We sell tools to professional gardeners and keen home growers, and we have no two-handed hedge shears of our own. We want a pair for trimming hedges and clipped shrubs by hand, which a user can keep in order for many years.

1. Volume is 8,000 pairs a year. Works cost should stay under €30 a pair.
2. The cutting edge must be at least 180 mm long and cut cleanly right to the tips, in soft leaves as well as twigs.
3. Close to the pivot, the shears must cut a fresh 7 mm stem with no more than 100 N from each hand.
4. A hard squeeze of 200 N on each handle, with a stem anywhere along the edge or with the shears shut, must not bend, split or loosen anything.
5. Shut, the shears must fit our 800 mm carton. The tips must reach at least 550 mm ahead of the middle of the hands.
6. Mass must be no more than 1.1 kg, since users work with raised arms for hours.
7. With the shears shut, at least 60 mm must stay clear between the grips, so that knuckles don't meet.
8. They work outdoors from -5 to 45 °C, in wet foliage, and are stored in hot, dry sheds. The handles must never rattle or turn, and must be bearable in bare hands on a frosty morning.
9. The user must be able to take up wear at the pivot with an ordinary spanner. The setting must then hold through a season.
10. The edge must last a working day and be easy to renew on a common whetstone.

## Design

**What the hands and the stem ask for**

Two cases set the sizes. In normal cutting each hand gives 100 N. In abuse it gives 200 N, with the palm well back on the grip. The abuse case sizes the steel and the handle joint. The normal case, with the reach, sets the length.

Soft leaves are a separate problem. They need little force, but they fold between the blades if the edges part by a fraction of a millimetre. The blades must therefore stay in contact all the way to the tips.

**How long the levers should be**

Two levers cross on one bolt, with the points 227 mm in front of it. A 300 mm handle would bring the palm to at most about 315 mm behind the pivot, so the tips would reach only about 540 mm ahead of the hands. That misses the brief.

Filling the 800 mm carton would add 80 mm to each handle. The 200 N squeeze would then put 1.5 kN on the rear rivet instead of 1.25 kN, which uses up margin in the wood.

I choose 435 mm handles. The middle of the grip is 425 mm from the pivot, so 100 N gives 100 × 425 / 50 = 850 N on a stem 50 mm from the pivot, and 187 N at the tip, before friction.

Each handle splays outward by 5 degrees. Without the splay, the grips would be only about 20 mm apart when shut. With it, they clear each other by 71 mm at the ring grooves and by more toward the butts.

Both handles also rise 5 degrees toward the nut, which carries the grips about 30 mm above the plane of the cut. The price is that the two blades are cranked differently and need separate forging dies.

**Edges that touch at one point**

Two flat blades would be simplest to grind. But they bear on each other at the heels, about 33 mm behind the pivot, so 0.1 mm of slack at the bolt opens the tips by 0.1 × 260 / 33 = 0.8 mm. Leaves would fold into that gap.

Instead, each inner face bows 0.8 mm toward its mate at the point and is hollowed by 0.2 mm across its width. The blades then touch at the heels and where the edges cross, and that crossing travels outward as the hands close. I estimate about 8 N of edge pressure at the tips, still to be tested.

The bevel is 27 degrees, which makes it about 10 mm wide on 5 mm steel and easy to follow with a stone. The blade thins to under 4 mm at the point to save weight.

**Hard in front, soft behind**

The blades are O1 tool steel, hardened to 59 HRC at the blade and pivot. Shank, stop lug and tang stay soft, so that they bend before they break. A hard edge welded to a soft body would also work, but it adds a welding operation to 16,000 blades a year, and the €30 target leaves little room for that.

Each blade is drop forged in one piece with its tang. Cutting from plate would leave the crank and the taper to be made afterwards, and this volume can carry dies. Forging asks for 5 degrees of draft and 1 mm of stock on the inner face. The inner face, bevel and stop face are ground, and the tang's edges are milled.

**Stopping the stroke**

Two steel lugs meet 50 mm behind the pivot, when the tips have crossed by about 2 mm. With the palm 452 mm from the pivot, they take 200 × 452 / 50 = 1.8 kN, or about 60 MPa on their faces. A rubber buffer would soften the jolt, but it is another piece to buy and replace. The shanks step to the middle plane so that the lugs meet squarely.

**A pivot that keeps its setting**

The lower blade turns on a plain 7.9 mm journal in an 8 mm hole. The upper blade has a square hole that keys the bolt, so bolt, washer and nut move together and no stroke drags on the nut.

A rigid stack would lose its grip with the first wear. I put a dished spring washer under the nut, with 0.9 mm of travel to flat. A quarter turn past snug on the 1 mm pitch squeezes it by 0.25 mm, and I estimate 470 N from that. Holding 8 N at the tips takes 8 × 260 / 33 = 63 N at the bolt, so there is a reserve for wear. The M6 lock nut is bought; its nylon ring holds the setting, and it takes a 10 mm spanner.

The bolt is cold headed from 23MnB4, thread rolled and hardened to class 10.9. The washer is pressed from C45, hardened and brass-plated.

**Why wood, and how it stays tight**

Steel tube, 25 mm across with a 1 mm wall, would weigh about 260 g a handle against 170 g in oak, and would take the shears over 1.1 kg. Aluminium is light enough but cold at -5 °C. Turned oak it is, about 30 mm thick over the joint and 24 mm at the grip.

A square tang driven into a bored hole would need to be over 10 mm thick just to stay below yield, and only the wood would hold it, which shrinks in a dry shed. I use a flat tang, 4.1 mm thick, in a 4 mm saw slot, with two 4.5 mm rivets. A steel ferrule goes round the nose. The tang is milled to 21.7 mm wide, so its corners span just over 22 mm and bite into the ferrule's 22 mm bore. That contact is steel on steel and doesn't depend on the wood.

With the palm 392 mm behind the nose, ferrule and rear rivet carry the squeeze as a couple, 61 mm apart:
- The rivet takes 200 × 384 / 61.3 = 1.25 kN, which is 13 MPa on the oak in its hole.
- The ferrule takes 1.05 kN, about 5 MPa on the nose.
- The tang sees 77 Nm on 322 mm³, or 240 MPa, where the soft steel yields at about 400. The shank just ahead is worked about as hard.

Handles are turned, drilled, spot-faced, slotted and varnished. Ferrules are turned from S235 tube and painted. Rivets and their washers are bought.

**Putting it together**

1. Press a ferrule over each tang.
2. Slide the handle over the tang and drive its nose into the ferrule, up to the shoulder.
3. Fit two rivets through each handle and spin their tails down on washers.
4. Push the bolt up through the lower blade and lay the upper blade on its square neck.
5. Add the spring washer and nut, and set the nut a quarter turn past snug.

**Check against the brief**

1. Cost under €30: not costed. Two sets of dies and several set-ups on the handle are the items to watch.
2. Edge of 180 mm: met, about 208 mm. Clean cutting to the tips: to be tested; the tips do cross.
3. A 7 mm stem at 100 N: to be tested.
4. 200 N a hand: met for tang and shank with the squeeze in line, at 240 MPa against about 400. The ferrule, the rivets and the oak are to be tested; I estimate that the oak's cheeks split at 1.9 kN, against 1.25 kN. Blades and bolt aren't shown yet: a stem 20 mm from the pivot puts 200 × 452 / 20 + 200 = 4.7 kN on the bolt, and one at the tip loads the thin, hard point with 200 × 452 / 227 = 400 N. Both stresses must be worked out before release.
5. Carton and reach: met, about 720 mm long, with 620 mm of reach even with the hands right behind the grooves.
6. Mass: met. Blades 0.56 kg, handles 0.34 kg and fittings 0.07 kg make just under 1.0 kg.
7. Grip clearance: met, 71 mm at the closest place.
8. Weather: wood for cold hands, and steel on steel between tang and ferrule. The oak nose, though, is held in the ferrule by a 0.2 mm press fit, which a dry shed may use up; its shrinkage is to be worked out, and a wet and dry cycle is to be tested.
9. Adjustment: met with a 10 mm spanner. Holding for a season is to be tested.
10. Edge life and resharpening: to be tested.

Some weak spots stay open. Levered sideways, the thin tang starts to bend at about 60 N on the grip, which a 200 N squeeze reaches when it is 17 degrees out of line. The tang and its slot must become thicker, unless the buyer can rule out such a load. Carbon steel will stain the oak in time, despite blacking and oil, so the tang needs a sealing coat, or the buyer must say whether stains matter. Neither answer is in yet. The spring washer works at a high stress, an estimated 1,060 MPa where its steel yields at about 1,350, so it needs an early test.

design.py (build123d, millimetres) builds the pieces and their assembly, and ends with product, the parts list, where each made piece names the folder of its shop programs. Its other words: bodies: what moves as one, the first standing still; joins: how the copies of a body hold; joints: a tree, each at 0 in the pose drawn; holds_by: the pair that keeps a setting, or hand, or load; flexible: thin and springy; stops: copies that meet at the end of a range; followers: pushed along until they touch; springs: their two ends; order: each copy with the way it comes from, and how far; show: about six seconds of the product at work; stands: false if it is held, hung or bolted down; bends: pressed aside as the other moves; yearly: how many are made in a year; spec: the ratings, loads, sizes and flows of such a product.

FILE: design.py
"""Hedge shears: two forged blades cross on one bolt, each with a riveted oak handle."""

from math import atan2, cos, degrees, radians, sqrt, tan

from build123d import *


# Blade: pivot at the origin, point toward +x, flat of the inner face on z = 0, stop face on y = 0
BLADE_W = 29
BLADE_T = 5
TIP_T = 3.5
TIP_X = 228
TAPER_X = 90  # the blade thins from here to the point
DRAFT = 5
CORNER_R = 1
FORGE_STOCK = 1  # on the inner face
GRIND_STOCK = 0.25
GROUND_X = -39  # the ground inner face ends here, in a round relief
RELIEF_R, RELIEF_DEPTH = 5, 0.1
BOW, BOW_X = 0.8, 20  # from BOW_X on the blade curves toward its mate, by BOW at the point
HOLLOW, HOLLOW_R = 0.2, 500  # the inner face is hollow from edge to spine
HOLLOW_X = -12  # the hollow runs out here; behind it the flat heels ride on each other
INNER_CRANK_X = (-42, -46)  # the shank steps to the middle plane, so that the lugs meet
OUTER_CRANK_X = (-32, -50)
CRANK_REACH = 13  # blade and tang lie within this of z = 0
BEVEL_X = 18.5
BEVEL_ANGLE = 27
EDGE_Y = -14
EDGE_STRAIGHT_X = 85
EDGE_R = 700
EDGE_SWEEP = 12
PIVOT_D = 8
SQUARE_W, SQUARE_R = 6.4, 0.8
PAD_D, PAD_H = 19, 0.5  # ground seat of the bolt's head on the lower blade

# Corners of the forged outline: x, y, radius
NECK = (-12.5, -BLADE_W / 2, 6)
EDGE_KNEE = (153, -BLADE_W / 2, EDGE_R)
POINT = (TIP_X + 1.5, -2.4, 1.5)
POINT_BACK = (TIP_X - 6, 2.4, 16)
SPINE = (140, BLADE_W / 2, 750)
HEEL = (-30, BLADE_W / 2, 7)
LUG_X = (-45, -54.5)
LUG_R = 1.5
RECESS_Y = -7.5
RECESS = [(-34, RECESS_Y, 5.5), (LUG_X[0], RECESS_Y, 5)]
LUG_ROOT = (-55, -8, 6)

# Tang and handle: lengths run back from the handle's nose
NOSE = (-59.5, -23, 1)
SPLAY = 5  # outward
RISE = 5  # toward the nut
TANG_L = 96
TANG_T = 4.1  # a drive fit in the slot
TANG_LEAD_L, TANG_LEAD_T = 8, 3  # its end is thinned to enter the slot
TANG_ROOT_W = 23  # as forged
TANG_SEAT_W = 21.7  # as milled: its corners bite into the ferrule's bore
TANG_SEAT_AT, TANG_SEAT_R = (1, 40), 4
TANG_END_W, TANG_END_R = 13, 4
FLARE_AT, FLARE_R = 0.5, 2  # the shank flares here, just ahead of the ferrule
ELBOW_AT, ELBOW_W, ELBOW_R = -30, 22, 32
HANDLE_L = 435
NOSE_R = 1
SEAT_L = 14
SHOULDER_D, SHOULDER_R = 26, 0.5
BELLY_AT, BELLY_D, BELLY_R = 42, 30.2, 280
WAIST_AT, WAIST_D, WAIST_R = 395, 24, 600
BUTT_AT, BUTT_D, BUTT_R = 431, 26.5, 8
DOME_D, DOME_R = 8, 18
GROOVES_AT = (286, 295)
GROOVE_R = 1
GROOVE_ROOT_D = 24.2
SLOT_L = 104
SLOT_W = 4
SAW_D = 125
SAW_OFFSET = 30
SAW_RUN = SLOT_L - sqrt((SAW_D / 2) ** 2 - (SAW_OFFSET - BELLY_D / 2) ** 2)

# Ferrule
FERRULE_L = 12.5
FERRULE_D = 26.5
FERRULE_END_D = 25.2
FERRULE_BORE = 22
FERRULE_EDGE = 0.5
FERRULE_GRIP = 0.2  # on kiln-dry oak; the tang wedges the split nose 0.1 more

# JIS B 1213 round-head rivets, bought 32 long; the tail is spun down on a JIS B 1256 washer under the handle
RIVETS_AT = (32, 69)
RIVET_D = 4.5  # a drive fit in the oak
TANG_HOLE = RIVET_D + 0.1
RIVET_GRIP = 26
RIVET_HEAD_D, RIVET_HEAD_H = 1.75 * RIVET_D, 0.6 * RIVET_D
BURR_HOLE, BURR_D, BURR_T = 4.8, 10, 0.8
HEAD_SEAT_D, HEAD_SEAT_Z = 8.5, RIVET_GRIP / 2
BURR_SEAT_D, BURR_SEAT_Z = 12, RIVET_GRIP / 2 - BURR_T  # with room for the riveting tool

# Fluted washer: a disc spring, drawn free; its rim bears on the upper blade
WASHER_D = 21.5
WASHER_HOLE = 6.4
WASHER_T = 0.8
WASHER_H = 1.7
WASHER_SQUEEZE = 0.25  # by the nut, of 0.9 to flat: it then presses the blades together with 470 N
WASHER_CROWN_D = 8
FLUTES = 20
FLUTE_L, FLUTE_R, FLUTE_H = 2.5, 0.9, 0.5

# Pivot bolt and ISO 10511 lock nut, thread M6 x 1
THREAD_D, PITCH = 6, 1
THREAD_BLANK_D = THREAD_D - 0.65 * PITCH
BOLT_TIP_D = 4.6
JOURNAL_D = PIVOT_D - 0.1
JOURNAL_TOP = -0.5
NECK_W, NECK_TOP = SQUARE_W - 0.15, 3  # the square neck
HEAD_D, HEAD_H, HEAD_RIM = 16, 3, 1
NUT_AF, NUT_HEX_H, NUT_H, NUT_COLLAR_D = 10, 5.2, 7, 9.4
HEAD_Z = -BLADE_T - PAD_H
NUT_Z = BLADE_T + WASHER_H - WASHER_SQUEEZE
THREAD_Z = (NECK_TOP + 2.4 * PITCH, NUT_Z + NUT_H + PITCH)

OPEN = 8
FULL_OPEN = 125
PIVOT_Z = 12.1
# The blades are drawn unbent, so their bows tip the upper one on its heel, against the washer;
# in use they flex instead, and their edges press on each other with 8 to 20 N where they cross
RIDE_X = -33
ROCK, MOST_ROCK = 0.25, 0.4

UPPER, LOWER = 1, -1
ON_BASE = (Align.CENTER, Align.CENTER, Align.MIN)


def outline(corners):
    """A sketch through corners (x, y, radius)."""
    with BuildSketch() as sketch:
        Polygon([c[:2] for c in corners], align=None)
        for x, y, radius in corners:
            if radius:
                fillet(sketch.vertices().sort_by_distance((x, y))[0], radius)
    return sketch.sketch


def tang_place(side):
    """The handle's nose on a blade. Both tangs rise toward the nut, so the lower blade is cranked the other way."""
    return Pos(NOSE[0], NOSE[1], side * NOSE[2]) * Rot(0, side * RISE, 0) * Rot(0, 0, SPLAY)


def tang_corner(back, across, radius):
    """A corner of the outline, so far behind the nose and inward of the tang's axis."""
    point = (tang_place(UPPER) * Pos(-back, across)).position
    return point.X, point.Y, radius


def blade_faces(side):
    """The forging's inner and outer face from the side, as corners (x, z, radius) from past the tang to past the point."""
    def on_tang(x, off, radius):
        return x, side * (NOSE[2] + (NOSE[0] - x) * tan(radians(RISE))) + off / cos(radians(RISE)), radius

    def tang(way, crank_x, radius):
        return [on_tang(rear, way * TANG_LEAD_T / 2, 0), on_tang(rear + TANG_LEAD_L, way * TANG_T / 2, 20), on_tang(crank_x, way * TANG_T / 2, radius)]

    rear, front = NOSE[0] - TANG_L - 2, TIP_X + 20
    inner = [*tang(-1, INNER_CRANK_X[1], 8), (INNER_CRANK_X[0], -FORGE_STOCK, 8), (TAPER_X, -FORGE_STOCK, 2000), (front, -FORGE_STOCK - BOW, 0)]
    outer = [*tang(1, OUTER_CRANK_X[1], 40), (OUTER_CRANK_X[0], BLADE_T, 80), (TAPER_X, BLADE_T, 2000), (front, TIP_T - BOW, 0)]
    return inner, outer


def blade_forging(side):
    """Blade, heel, stop lug, shank and tang in one, with stock on inner face, edge, lug, pad and the tang's edges."""
    root, end = TANG_ROOT_W / 2, TANG_END_W / 2
    tang = [(FLARE_AT, root, FLARE_R), (SEAT_L, root, 20), (TANG_L, end, TANG_END_R),
            (TANG_L, -end, TANG_END_R), (SEAT_L, -root, 20), (ELBOW_AT, -ELBOW_W / 2, ELBOW_R)]
    plan = outline([NECK, EDGE_KNEE, POINT, POINT_BACK, SPINE, HEEL, *RECESS, *[(x, GRIND_STOCK, LUG_R) for x in LUG_X], LUG_ROOT,
                    *[tang_corner(*corner) for corner in tang]])
    inner, outer = blade_faces(side)
    flank = outline(inner + outer[::-1])
    with BuildPart() as forging:
        with BuildSketch(Plane.XY.offset(-CRANK_REACH)):
            add(plan)
            offset(amount=CRANK_REACH * tan(radians(DRAFT)))
        extrude(amount=2 * CRANK_REACH, taper=DRAFT)
        with BuildSketch(Plane.XZ):
            add(flank)
        extrude(amount=2 * BLADE_W, both=True, mode=Mode.INTERSECT)
        outer_edges = [e for f in forging.faces() if f.normal_at().Z > 0.5 for e in f.edges()]
        fillet([e for e in outer_edges if outer_edges.count(e) == 1], CORNER_R)
        if side == LOWER:
            with BuildSketch(Plane.XY.offset(BLADE_T)):
                Circle(PAD_D / 2)
            extrude(amount=PAD_H + GRIND_STOCK, taper=45)
    return forging.part


def hollow_line():
    """The bottom of the hollow from the side: it sinks into the flat, and then follows the bow."""
    with BuildLine() as line:
        Line((HOLLOW_X, 0), (BOW_X, HOLLOW))
        TangentArc((BOW_X, HOLLOW), (TIP_X, -BOW), tangent=(1, 0))
    return line.line


def hollow_cut():
    """What the wheel takes off the inner face: the edges then touch only where they cross."""
    line, low = hollow_line(), -FORGE_STOCK - 2 * BOW
    wheel_axis = Axis((0, 0, -HOLLOW_R), (1, 0, 0))
    with BuildSketch() as section:
        with BuildLine():
            add(line)
            Polyline((TIP_X, -BOW), (TIP_X, low), (HOLLOW_X, low), (HOLLOW_X, 0))
        make_face()
    with BuildPart() as cut:
        revolve((Plane.XZ * section.sketch).rotate(wheel_axis, -3), wheel_axis, 6)
    return cut.part


def bevel_cut():
    """What the wheel takes off to make the edge: straight at first, then curving to the point."""
    slope = tan(radians(BEVEL_ANGLE))
    with BuildPart() as cut:
        with BuildSketch(Plane.YZ.offset(EDGE_STRAIGHT_X)) as wheel:
            with Locations((EDGE_Y, 0)):
                Polygon((-4, -4 * slope), (12, 12 * slope), (-4, 12 * slope), align=None)
        revolve(axis=Axis((EDGE_STRAIGHT_X, EDGE_Y + EDGE_R, 0), (0, 0, 1)), revolution_arc=EDGE_SWEEP)
        extrude(wheel.sketch, amount=BEVEL_X - EDGE_STRAIGHT_X)
    return cut.part


def tang_flats(side):
    """Where the cutter runs along the tang's two edges: its first and last place on each."""
    return [[(tang_place(side) * Pos(-back, way * (TANG_SEAT_W / 2 + TANG_SEAT_R))).position for back in TANG_SEAT_AT] for way in (1, -1)]


def ground_blade(side):
    """The forging with bevel, inner face and stop face ground, and the tang sized and drilled."""
    forging, bevel, hollow = blade_forging(side), bevel_cut(), hollow_cut()
    with BuildPart() as part:
        add(forging)
        with Locations((GROUND_X, 0)):
            Box(BOW_X - GROUND_X, 3 * BLADE_W, 2 * FORGE_STOCK, align=(Align.MIN, Align.CENTER, Align.MAX), mode=Mode.SUBTRACT)
        with Locations((GROUND_X, 0, RELIEF_DEPTH - RELIEF_R)):
            Cylinder(RELIEF_R, 3 * BLADE_W, rotation=(90, 0, 0), mode=Mode.SUBTRACT)
        add(hollow, mode=Mode.SUBTRACT)
        add(bevel, mode=Mode.SUBTRACT)
        with Locations((sum(LUG_X) / 2, 0)):
            Box(LUG_X[0] - LUG_X[1] + 2, 2, 2 * BLADE_T, align=(Align.CENTER, Align.MIN, Align.CENTER), mode=Mode.SUBTRACT)
        with BuildSketch():
            for first, last in tang_flats(side):
                SlotCenterPoint(((first.X + last.X) / 2, (first.Y + last.Y) / 2), (first.X, first.Y), 2 * TANG_SEAT_R)
        extrude(amount=CRANK_REACH, both=True, mode=Mode.SUBTRACT)
        with Locations(*[tang_place(side) * Pos(-at, 0) for at in RIVETS_AT]):
            Hole(TANG_HOLE / 2)
    return part.part


def make_upper_blade():
    blade = ground_blade(UPPER)
    with BuildPart() as part:
        add(blade)
        with BuildSketch():  # square hole: bolt, washer and nut move with this blade, so no stroke drags on the nut
            RectangleRounded(SQUARE_W, SQUARE_W, SQUARE_R)
        extrude(amount=BLADE_T, mode=Mode.SUBTRACT)
    return part.part


def make_lower_blade():
    blade = ground_blade(LOWER)
    with BuildPart() as part:
        add(blade)
        with Locations((0, 0, BLADE_T + PAD_H)):
            Cylinder(PAD_D / 2, 1, align=ON_BASE, mode=Mode.SUBTRACT)
        Hole(PIVOT_D / 2)
    return part.part


def handle_profile():
    """Half the turned section, without the grooves: nose at the origin, butt toward -x."""
    seat = (FERRULE_BORE + FERRULE_GRIP) / 2
    return outline([(0, 0, 0), (0, seat, NOSE_R), (-SEAT_L, seat, 0), (-SEAT_L, SHOULDER_D / 2, SHOULDER_R),
                    (-BELLY_AT, BELLY_D / 2, BELLY_R), (-WAIST_AT, WAIST_D / 2, WAIST_R),
                    (-BUTT_AT, BUTT_D / 2, BUTT_R), (-HANDLE_L, DOME_D / 2, DOME_R), (-HANDLE_L, 0, 0)])


def make_handle():
    profile = handle_profile()
    with BuildPart() as part:
        with BuildSketch():
            add(profile)
            with Locations(*[(-at, GROOVE_ROOT_D / 2 + 2 * GROOVE_R) for at in GROOVES_AT]):
                SlotOverall(4 * GROOVE_R, 2 * GROOVE_R, rotation=90, mode=Mode.SUBTRACT)
        revolve(axis=Axis.X)
        with BuildSketch():  # the tang's slot is sawn from both sides, and ends in the saw's arcs
            with Locations((0, SAW_OFFSET), (0, -SAW_OFFSET)):
                SlotCenterToCenter(2 * SAW_RUN, SAW_D)
        extrude(amount=SLOT_W / 2, both=True, mode=Mode.SUBTRACT)
        for face, seat_d, seat_z in ((Plane.XY, HEAD_SEAT_D, HEAD_SEAT_Z), (Plane.XY.rotated((180, 0, 0)), BURR_SEAT_D, BURR_SEAT_Z)):
            with Locations(face.offset(BELLY_D / 2)), Locations(*[(-at, 0) for at in RIVETS_AT]):
                CounterBoreHole(RIVET_D / 2, seat_d / 2, BELLY_D / 2 - seat_z)
    return part.part


def ferrule_section():
    """A crowned ring, alike at both ends."""
    bore, end = FERRULE_BORE / 2, FERRULE_END_D / 2
    with BuildSketch() as section:
        with BuildLine():
            Polyline((end, 0), (bore, 0), (bore, FERRULE_L), (end, FERRULE_L))
            ThreePointArc((end, FERRULE_L), (FERRULE_D / 2, FERRULE_L / 2), (end, 0))
        make_face()
        fillet(section.vertices().group_by(Axis.X)[-1], FERRULE_EDGE)
        chamfer(section.vertices().group_by(Axis.X)[0], FERRULE_EDGE)
    return section.sketch


def make_ferrule():
    section = ferrule_section()
    with BuildPart() as part:
        with BuildSketch(Plane.XZ):
            add(section)
        revolve(axis=Axis.Z)
    return part.part


def washer_form(skin):
    """The solid under the washer's underside (skin = 0) or top side (skin = WASHER_T), run out past the rim."""
    crown, rim, high = WASHER_CROWN_D / 2, WASHER_D / 2, WASHER_H - WASHER_T
    slope = degrees(atan2(high, rim - crown))
    knee, run = crown + skin * tan(radians(slope / 2)), rim - crown + 1.5
    dish = outline([(0, -high, 0), (knee + run, -high, 0), (knee + run, high + skin - run * tan(radians(slope)), 0),
                    (knee, high + skin, WASHER_T + skin), (0, high + skin, 0)])
    on_skirt = Pos(rim, 0, 0) * Rot(0, slope, 0) * Pos(-FLUTE_L, 0, FLUTE_H - FLUTE_R) * Rot(0, 90, 0)
    r = FLUTE_R + skin
    with BuildPart() as flute:
        with BuildSketch(Plane.XZ):
            with BuildLine():
                Polyline((r, 0), (r, FLUTE_L + 1), (0, FLUTE_L + 1), (0, -r))
                RadiusArc((0, -r), (r, 0), -r)
            make_face()
        revolve(axis=Axis.Z)
    with BuildPart() as form:
        with BuildSketch(Plane.XZ):
            add(dish)
        revolve(axis=Axis.Z)
        with PolarLocations(0, FLUTES), Locations(on_skirt):
            add(flute)
    return form.part


def make_fluted_washer():
    top, under = washer_form(WASHER_T), washer_form(0)
    with BuildPart() as part:
        add(top)
        add(under, mode=Mode.SUBTRACT)
        Cylinder(WASHER_D / 2, WASHER_H, align=ON_BASE, mode=Mode.INTERSECT)
        Hole(WASHER_HOLE / 2)
    return part.part


def make_rivet_washer():
    with BuildPart() as part:
        Cylinder(BURR_D / 2, BURR_T, align=ON_BASE)
        Hole(BURR_HOLE / 2)
    return part.part


def bolt_section(thread_d):
    """Half the bolt from its domed head to its tip; z = 0 lies between the blades."""
    journal, blank, top = JOURNAL_D / 2, THREAD_BLANK_D / 2, THREAD_Z[1]
    head = [(0, HEAD_Z - HEAD_H, 0), (HEAD_D / 5, HEAD_Z - HEAD_H, 15), (HEAD_D / 2, HEAD_Z - HEAD_RIM, 0.5), (HEAD_D / 2, HEAD_Z, 0.3)]
    shank = [(journal, HEAD_Z, 0), (journal, NECK_TOP, 0), (blank, NECK_TOP + PITCH, 0)]
    thread = [(blank, THREAD_Z[0], 0), (thread_d / 2, THREAD_Z[0], 0)] if thread_d > THREAD_BLANK_D else []
    tip = [(thread_d / 2, top - (thread_d - BOLT_TIP_D) / 2, 0), (BOLT_TIP_D / 2, top, 0), (0, top, 0)]
    return outline(head + shank + thread + tip)


def make_pivot_bolt(thread_d=THREAD_D):
    section = bolt_section(thread_d)
    with BuildPart() as part:
        with BuildSketch(Plane.XZ):
            add(section)
        revolve(axis=Axis.Z)
        with BuildSketch(Plane.XY.offset(JOURNAL_TOP)):  # square neck
            Circle(HEAD_D / 2)
            Rectangle(NECK_W, NECK_W, mode=Mode.SUBTRACT)
        extrude(amount=BLADE_T - JOURNAL_TOP, mode=Mode.SUBTRACT)
    return part.part


def make_lock_nut():
    """Run down a quarter turn past snug; the nylon ring in its collar keeps that setting."""
    flat, collar, bore = NUT_AF / 2, NUT_COLLAR_D / 2, THREAD_D / 2
    section = outline([(bore, 0, 0), (flat, 0, 0), (flat + 1, 0.6, 0), (flat + 1, NUT_HEX_H - 0.6, 0), (flat, NUT_HEX_H, 0),
                       (collar, NUT_HEX_H, 0), (collar, NUT_H, 1.2), (bore, NUT_H, 0)])
    with BuildPart() as part:
        with BuildSketch(Plane.XZ):
            add(section)
        revolve(axis=Axis.Z)
        with BuildSketch():
            RegularPolygon(flat, 6, major_radius=False)
        extrude(amount=NUT_H, mode=Mode.INTERSECT)
    return part.part


def make_rivet():
    """Round-head rivet, as set."""
    with BuildPart() as part:
        with BuildSketch(Plane.XZ):
            with BuildLine():
                Polyline((0, RIVET_HEAD_H), (0, -RIVET_GRIP / 2), (RIVET_D / 2, -RIVET_GRIP / 2), (RIVET_D / 2, 0), (RIVET_HEAD_D / 2, 0))
                TangentArc((0, RIVET_HEAD_H), (RIVET_HEAD_D / 2, 0), tangent=(1, 0))
            make_face()
        revolve(axis=Axis.Z)
        mirror(about=Plane.XY.offset(-RIVET_GRIP / 2))
    return part.part


pivot = Pos(0, 0, PIVOT_Z)
bolt = pivot * Rot(0, 0, OPEN / 2)
heel = Plane(bolt * Pos(RIDE_X, 0, 0))
upper = heel.location * Rot(0, -ROCK, 0) * Pos(-RIDE_X, 0, 0)
lower = pivot * Rot(0, 0, -OPEN / 2) * Rot(180, 0, 0)
noses = [upper * tang_place(UPPER), lower * tang_place(LOWER) * Rot(180, 0, 0)]

if __name__ == "__main__":
    handle, ferrule, rivet, burr = make_handle(), make_ferrule(), make_rivet(), make_rivet_washer()
    assembly = Compound(children=[
        lower * make_lower_blade(),  # Lower blade-1
        upper * make_upper_blade(),  # Upper blade-1
        *[nose * handle for nose in noses],  # Handle
        *[nose * Pos(-SEAT_L, 0, 0) * Rot(0, 90, 0) * ferrule for nose in noses],  # Ferrule
        *[nose * Pos(-at, 0, RIVET_GRIP / 2) * rivet for nose in noses for at in RIVETS_AT],  # Rivet
        *[nose * Pos(-at, 0, -RIVET_GRIP / 2) * burr for nose in noses for at in RIVETS_AT],  # Rivet washer
        bolt * make_pivot_bolt(),  # Pivot bolt-1
        pivot * Pos(0, 0, NUT_Z - WASHER_H) * make_fluted_washer(),  # Fluted washer-1
        pivot * Pos(0, 0, NUT_Z) * make_lock_nut(),  # Lock nut-1
    ])


def lever(name, blade, n):
    """The ferrule is pressed on the tang; handle n slides over the tang, is driven into the ferrule, and is riveted."""
    # The rivets go in with one head, which then lies on a cupped pin; they are drawn as set
    nose, pair = Plane(noses[n - 1]), (2 * n - 1, 2 * n)
    return {"group": name, "steps": [
        {"put": [blade]},
        {"put": [f"Ferrule-{n}"], "from": -nose.x_dir, "travel": SLOT_L},
        {"put": [f"Handle-{n}"], "from": -nose.x_dir, "travel": SLOT_L},
        {"put": [f"Rivet washer-{k}" for k in pair], "from": -nose.z_dir, "travel": 10},
        {"put": [f"Rivet-{k}" for k in pair], "from": nose.z_dir, "travel": 40}]}


product = {
    "name": "Hedge shears",
    "yearly": 8000,
    "pieces": {
        # Blade and pivot are hardened to 59 HRC; shank, stop lug and tang stay soft, and bend before they break
        "Lower blade": {"folder": "lower_blade", "material": "tool steel O1", "finish": "blackened steel"},
        "Upper blade": {"folder": "upper_blade", "material": "tool steel O1", "finish": "blackened steel"},
        "Handle": {"folder": "handle", "material": "oak", "finish": "oak"},
        "Ferrule": {"folder": "ferrule", "material": "mild steel S235", "finish": "#5f5038 paint"},
        "Rivet": {"bought": f"RIVET {RIVET_D}x{RIVET_GRIP}", "finish": "nickel"},  # named as set, by its grip
        "Rivet washer": {"bought": f"washer JIS B 1256 {BURR_HOLE} x {BURR_D} x {BURR_T}", "finish": "nickel"},
        "Pivot bolt": {"folder": "pivot_bolt", "material": "bolt steel 23MnB4", "finish": "blackened steel",
                       "threads": [{"male": True, "d": THREAD_D, "pitch": PITCH, "from": [0, 0, THREAD_Z[0]], "to": [0, 0, THREAD_Z[1]]}]},
        "Fluted washer": {"folder": "fluted_washer", "material": "steel C45", "finish": "brass", "flexible": True},
        "Lock nut": {"bought": f"ISO10511 M{THREAD_D}", "finish": "brass"},
    },
    "bodies": {"lower lever": ["Lower blade-1", "Handle-2", "Ferrule-2", "Rivet-3", "Rivet-4", "Rivet washer-3", "Rivet washer-4"],
               "upper lever": ["Upper blade-1", "Handle-1", "Ferrule-1", "Rivet-1", "Rivet-2", "Rivet washer-1", "Rivet washer-2"],
               "pivot": ["Pivot bolt-1", "Fluted washer-1", "Lock nut-1"]},
    "joins": [[f"Ferrule-{n}", f"Handle-{n}", "press"] for n in (1, 2)],
    # The fluted washer presses the blades together, and their friction keeps the opening; there is no spring to open them, and no latch.
    "joints": [{"name": "open", "type": "hinge", "on": "lower lever", "moves": "pivot", "at": [0, 0, PIVOT_Z], "axis": [0, 0, 1],
                "range": [-OPEN, FULL_OPEN - OPEN], "holds_by": ["Upper blade-1", "Lower blade-1"]},
               {"name": "rock", "type": "hinge", "on": "pivot", "moves": "upper lever", "at": heel.origin, "axis": -heel.y_dir,
                "range": [-ROCK, MOST_ROCK - ROCK]}],
    "followers": [{"joint": "rock", "between": ["Upper blade-1", "Lower blade-1"], "toward": -1}],

    "springs": [{"copy": "Fluted washer-1", "from": ["pivot", [0, WASHER_CROWN_D / 2, PIVOT_Z + NUT_Z]],
                 "to": ["upper lever", [0, WASHER_D / 2, PIVOT_Z + NUT_Z - WASHER_H]]}],
    "bends": [["Fluted washer-1", "Upper blade-1"]],
    # Shut, the lugs meet; wide open, each blade's spine meets the other's shank.
    "stops": [{"joint": "open", "at": at, "between": ["Upper blade-1", "Lower blade-1"]} for at in (-OPEN, FULL_OPEN - OPEN)],
    "order": [
        lever("lower lever", "Lower blade-1", 2),
        lever("upper lever", "Upper blade-1", 1),
        {"put": ["@lower lever"]},
        {"put": ["Pivot bolt-1"], "from": [0, 0, -1], "travel": 30},
        {"put": ["@upper lever"], "from": [0, 0, 1], "travel": 30},
        *[{"put": [copy], "from": [0, 0, 1], "travel": 20} for copy in ("Fluted washer-1", "Lock nut-1")]],
    "show": [{"move": {"open": angle}, "seconds": seconds}
             for angle, seconds in ((60, 1.5), (-OPEN, 0.9), (30, 0.8), (-OPEN, 0.6), (30, 0.8), (-OPEN, 0.6), (0, 0.8))],
    "stands": False,  # held in both hands
    "spec": {"size": [720, None, None], "grams": 1000, "use": "outdoor", "celsius": [-5, 45],
             "loads": [{"joint": "open", "newtons": 200}]},  # a hand's full force; 100 N cuts the thickest stem
}
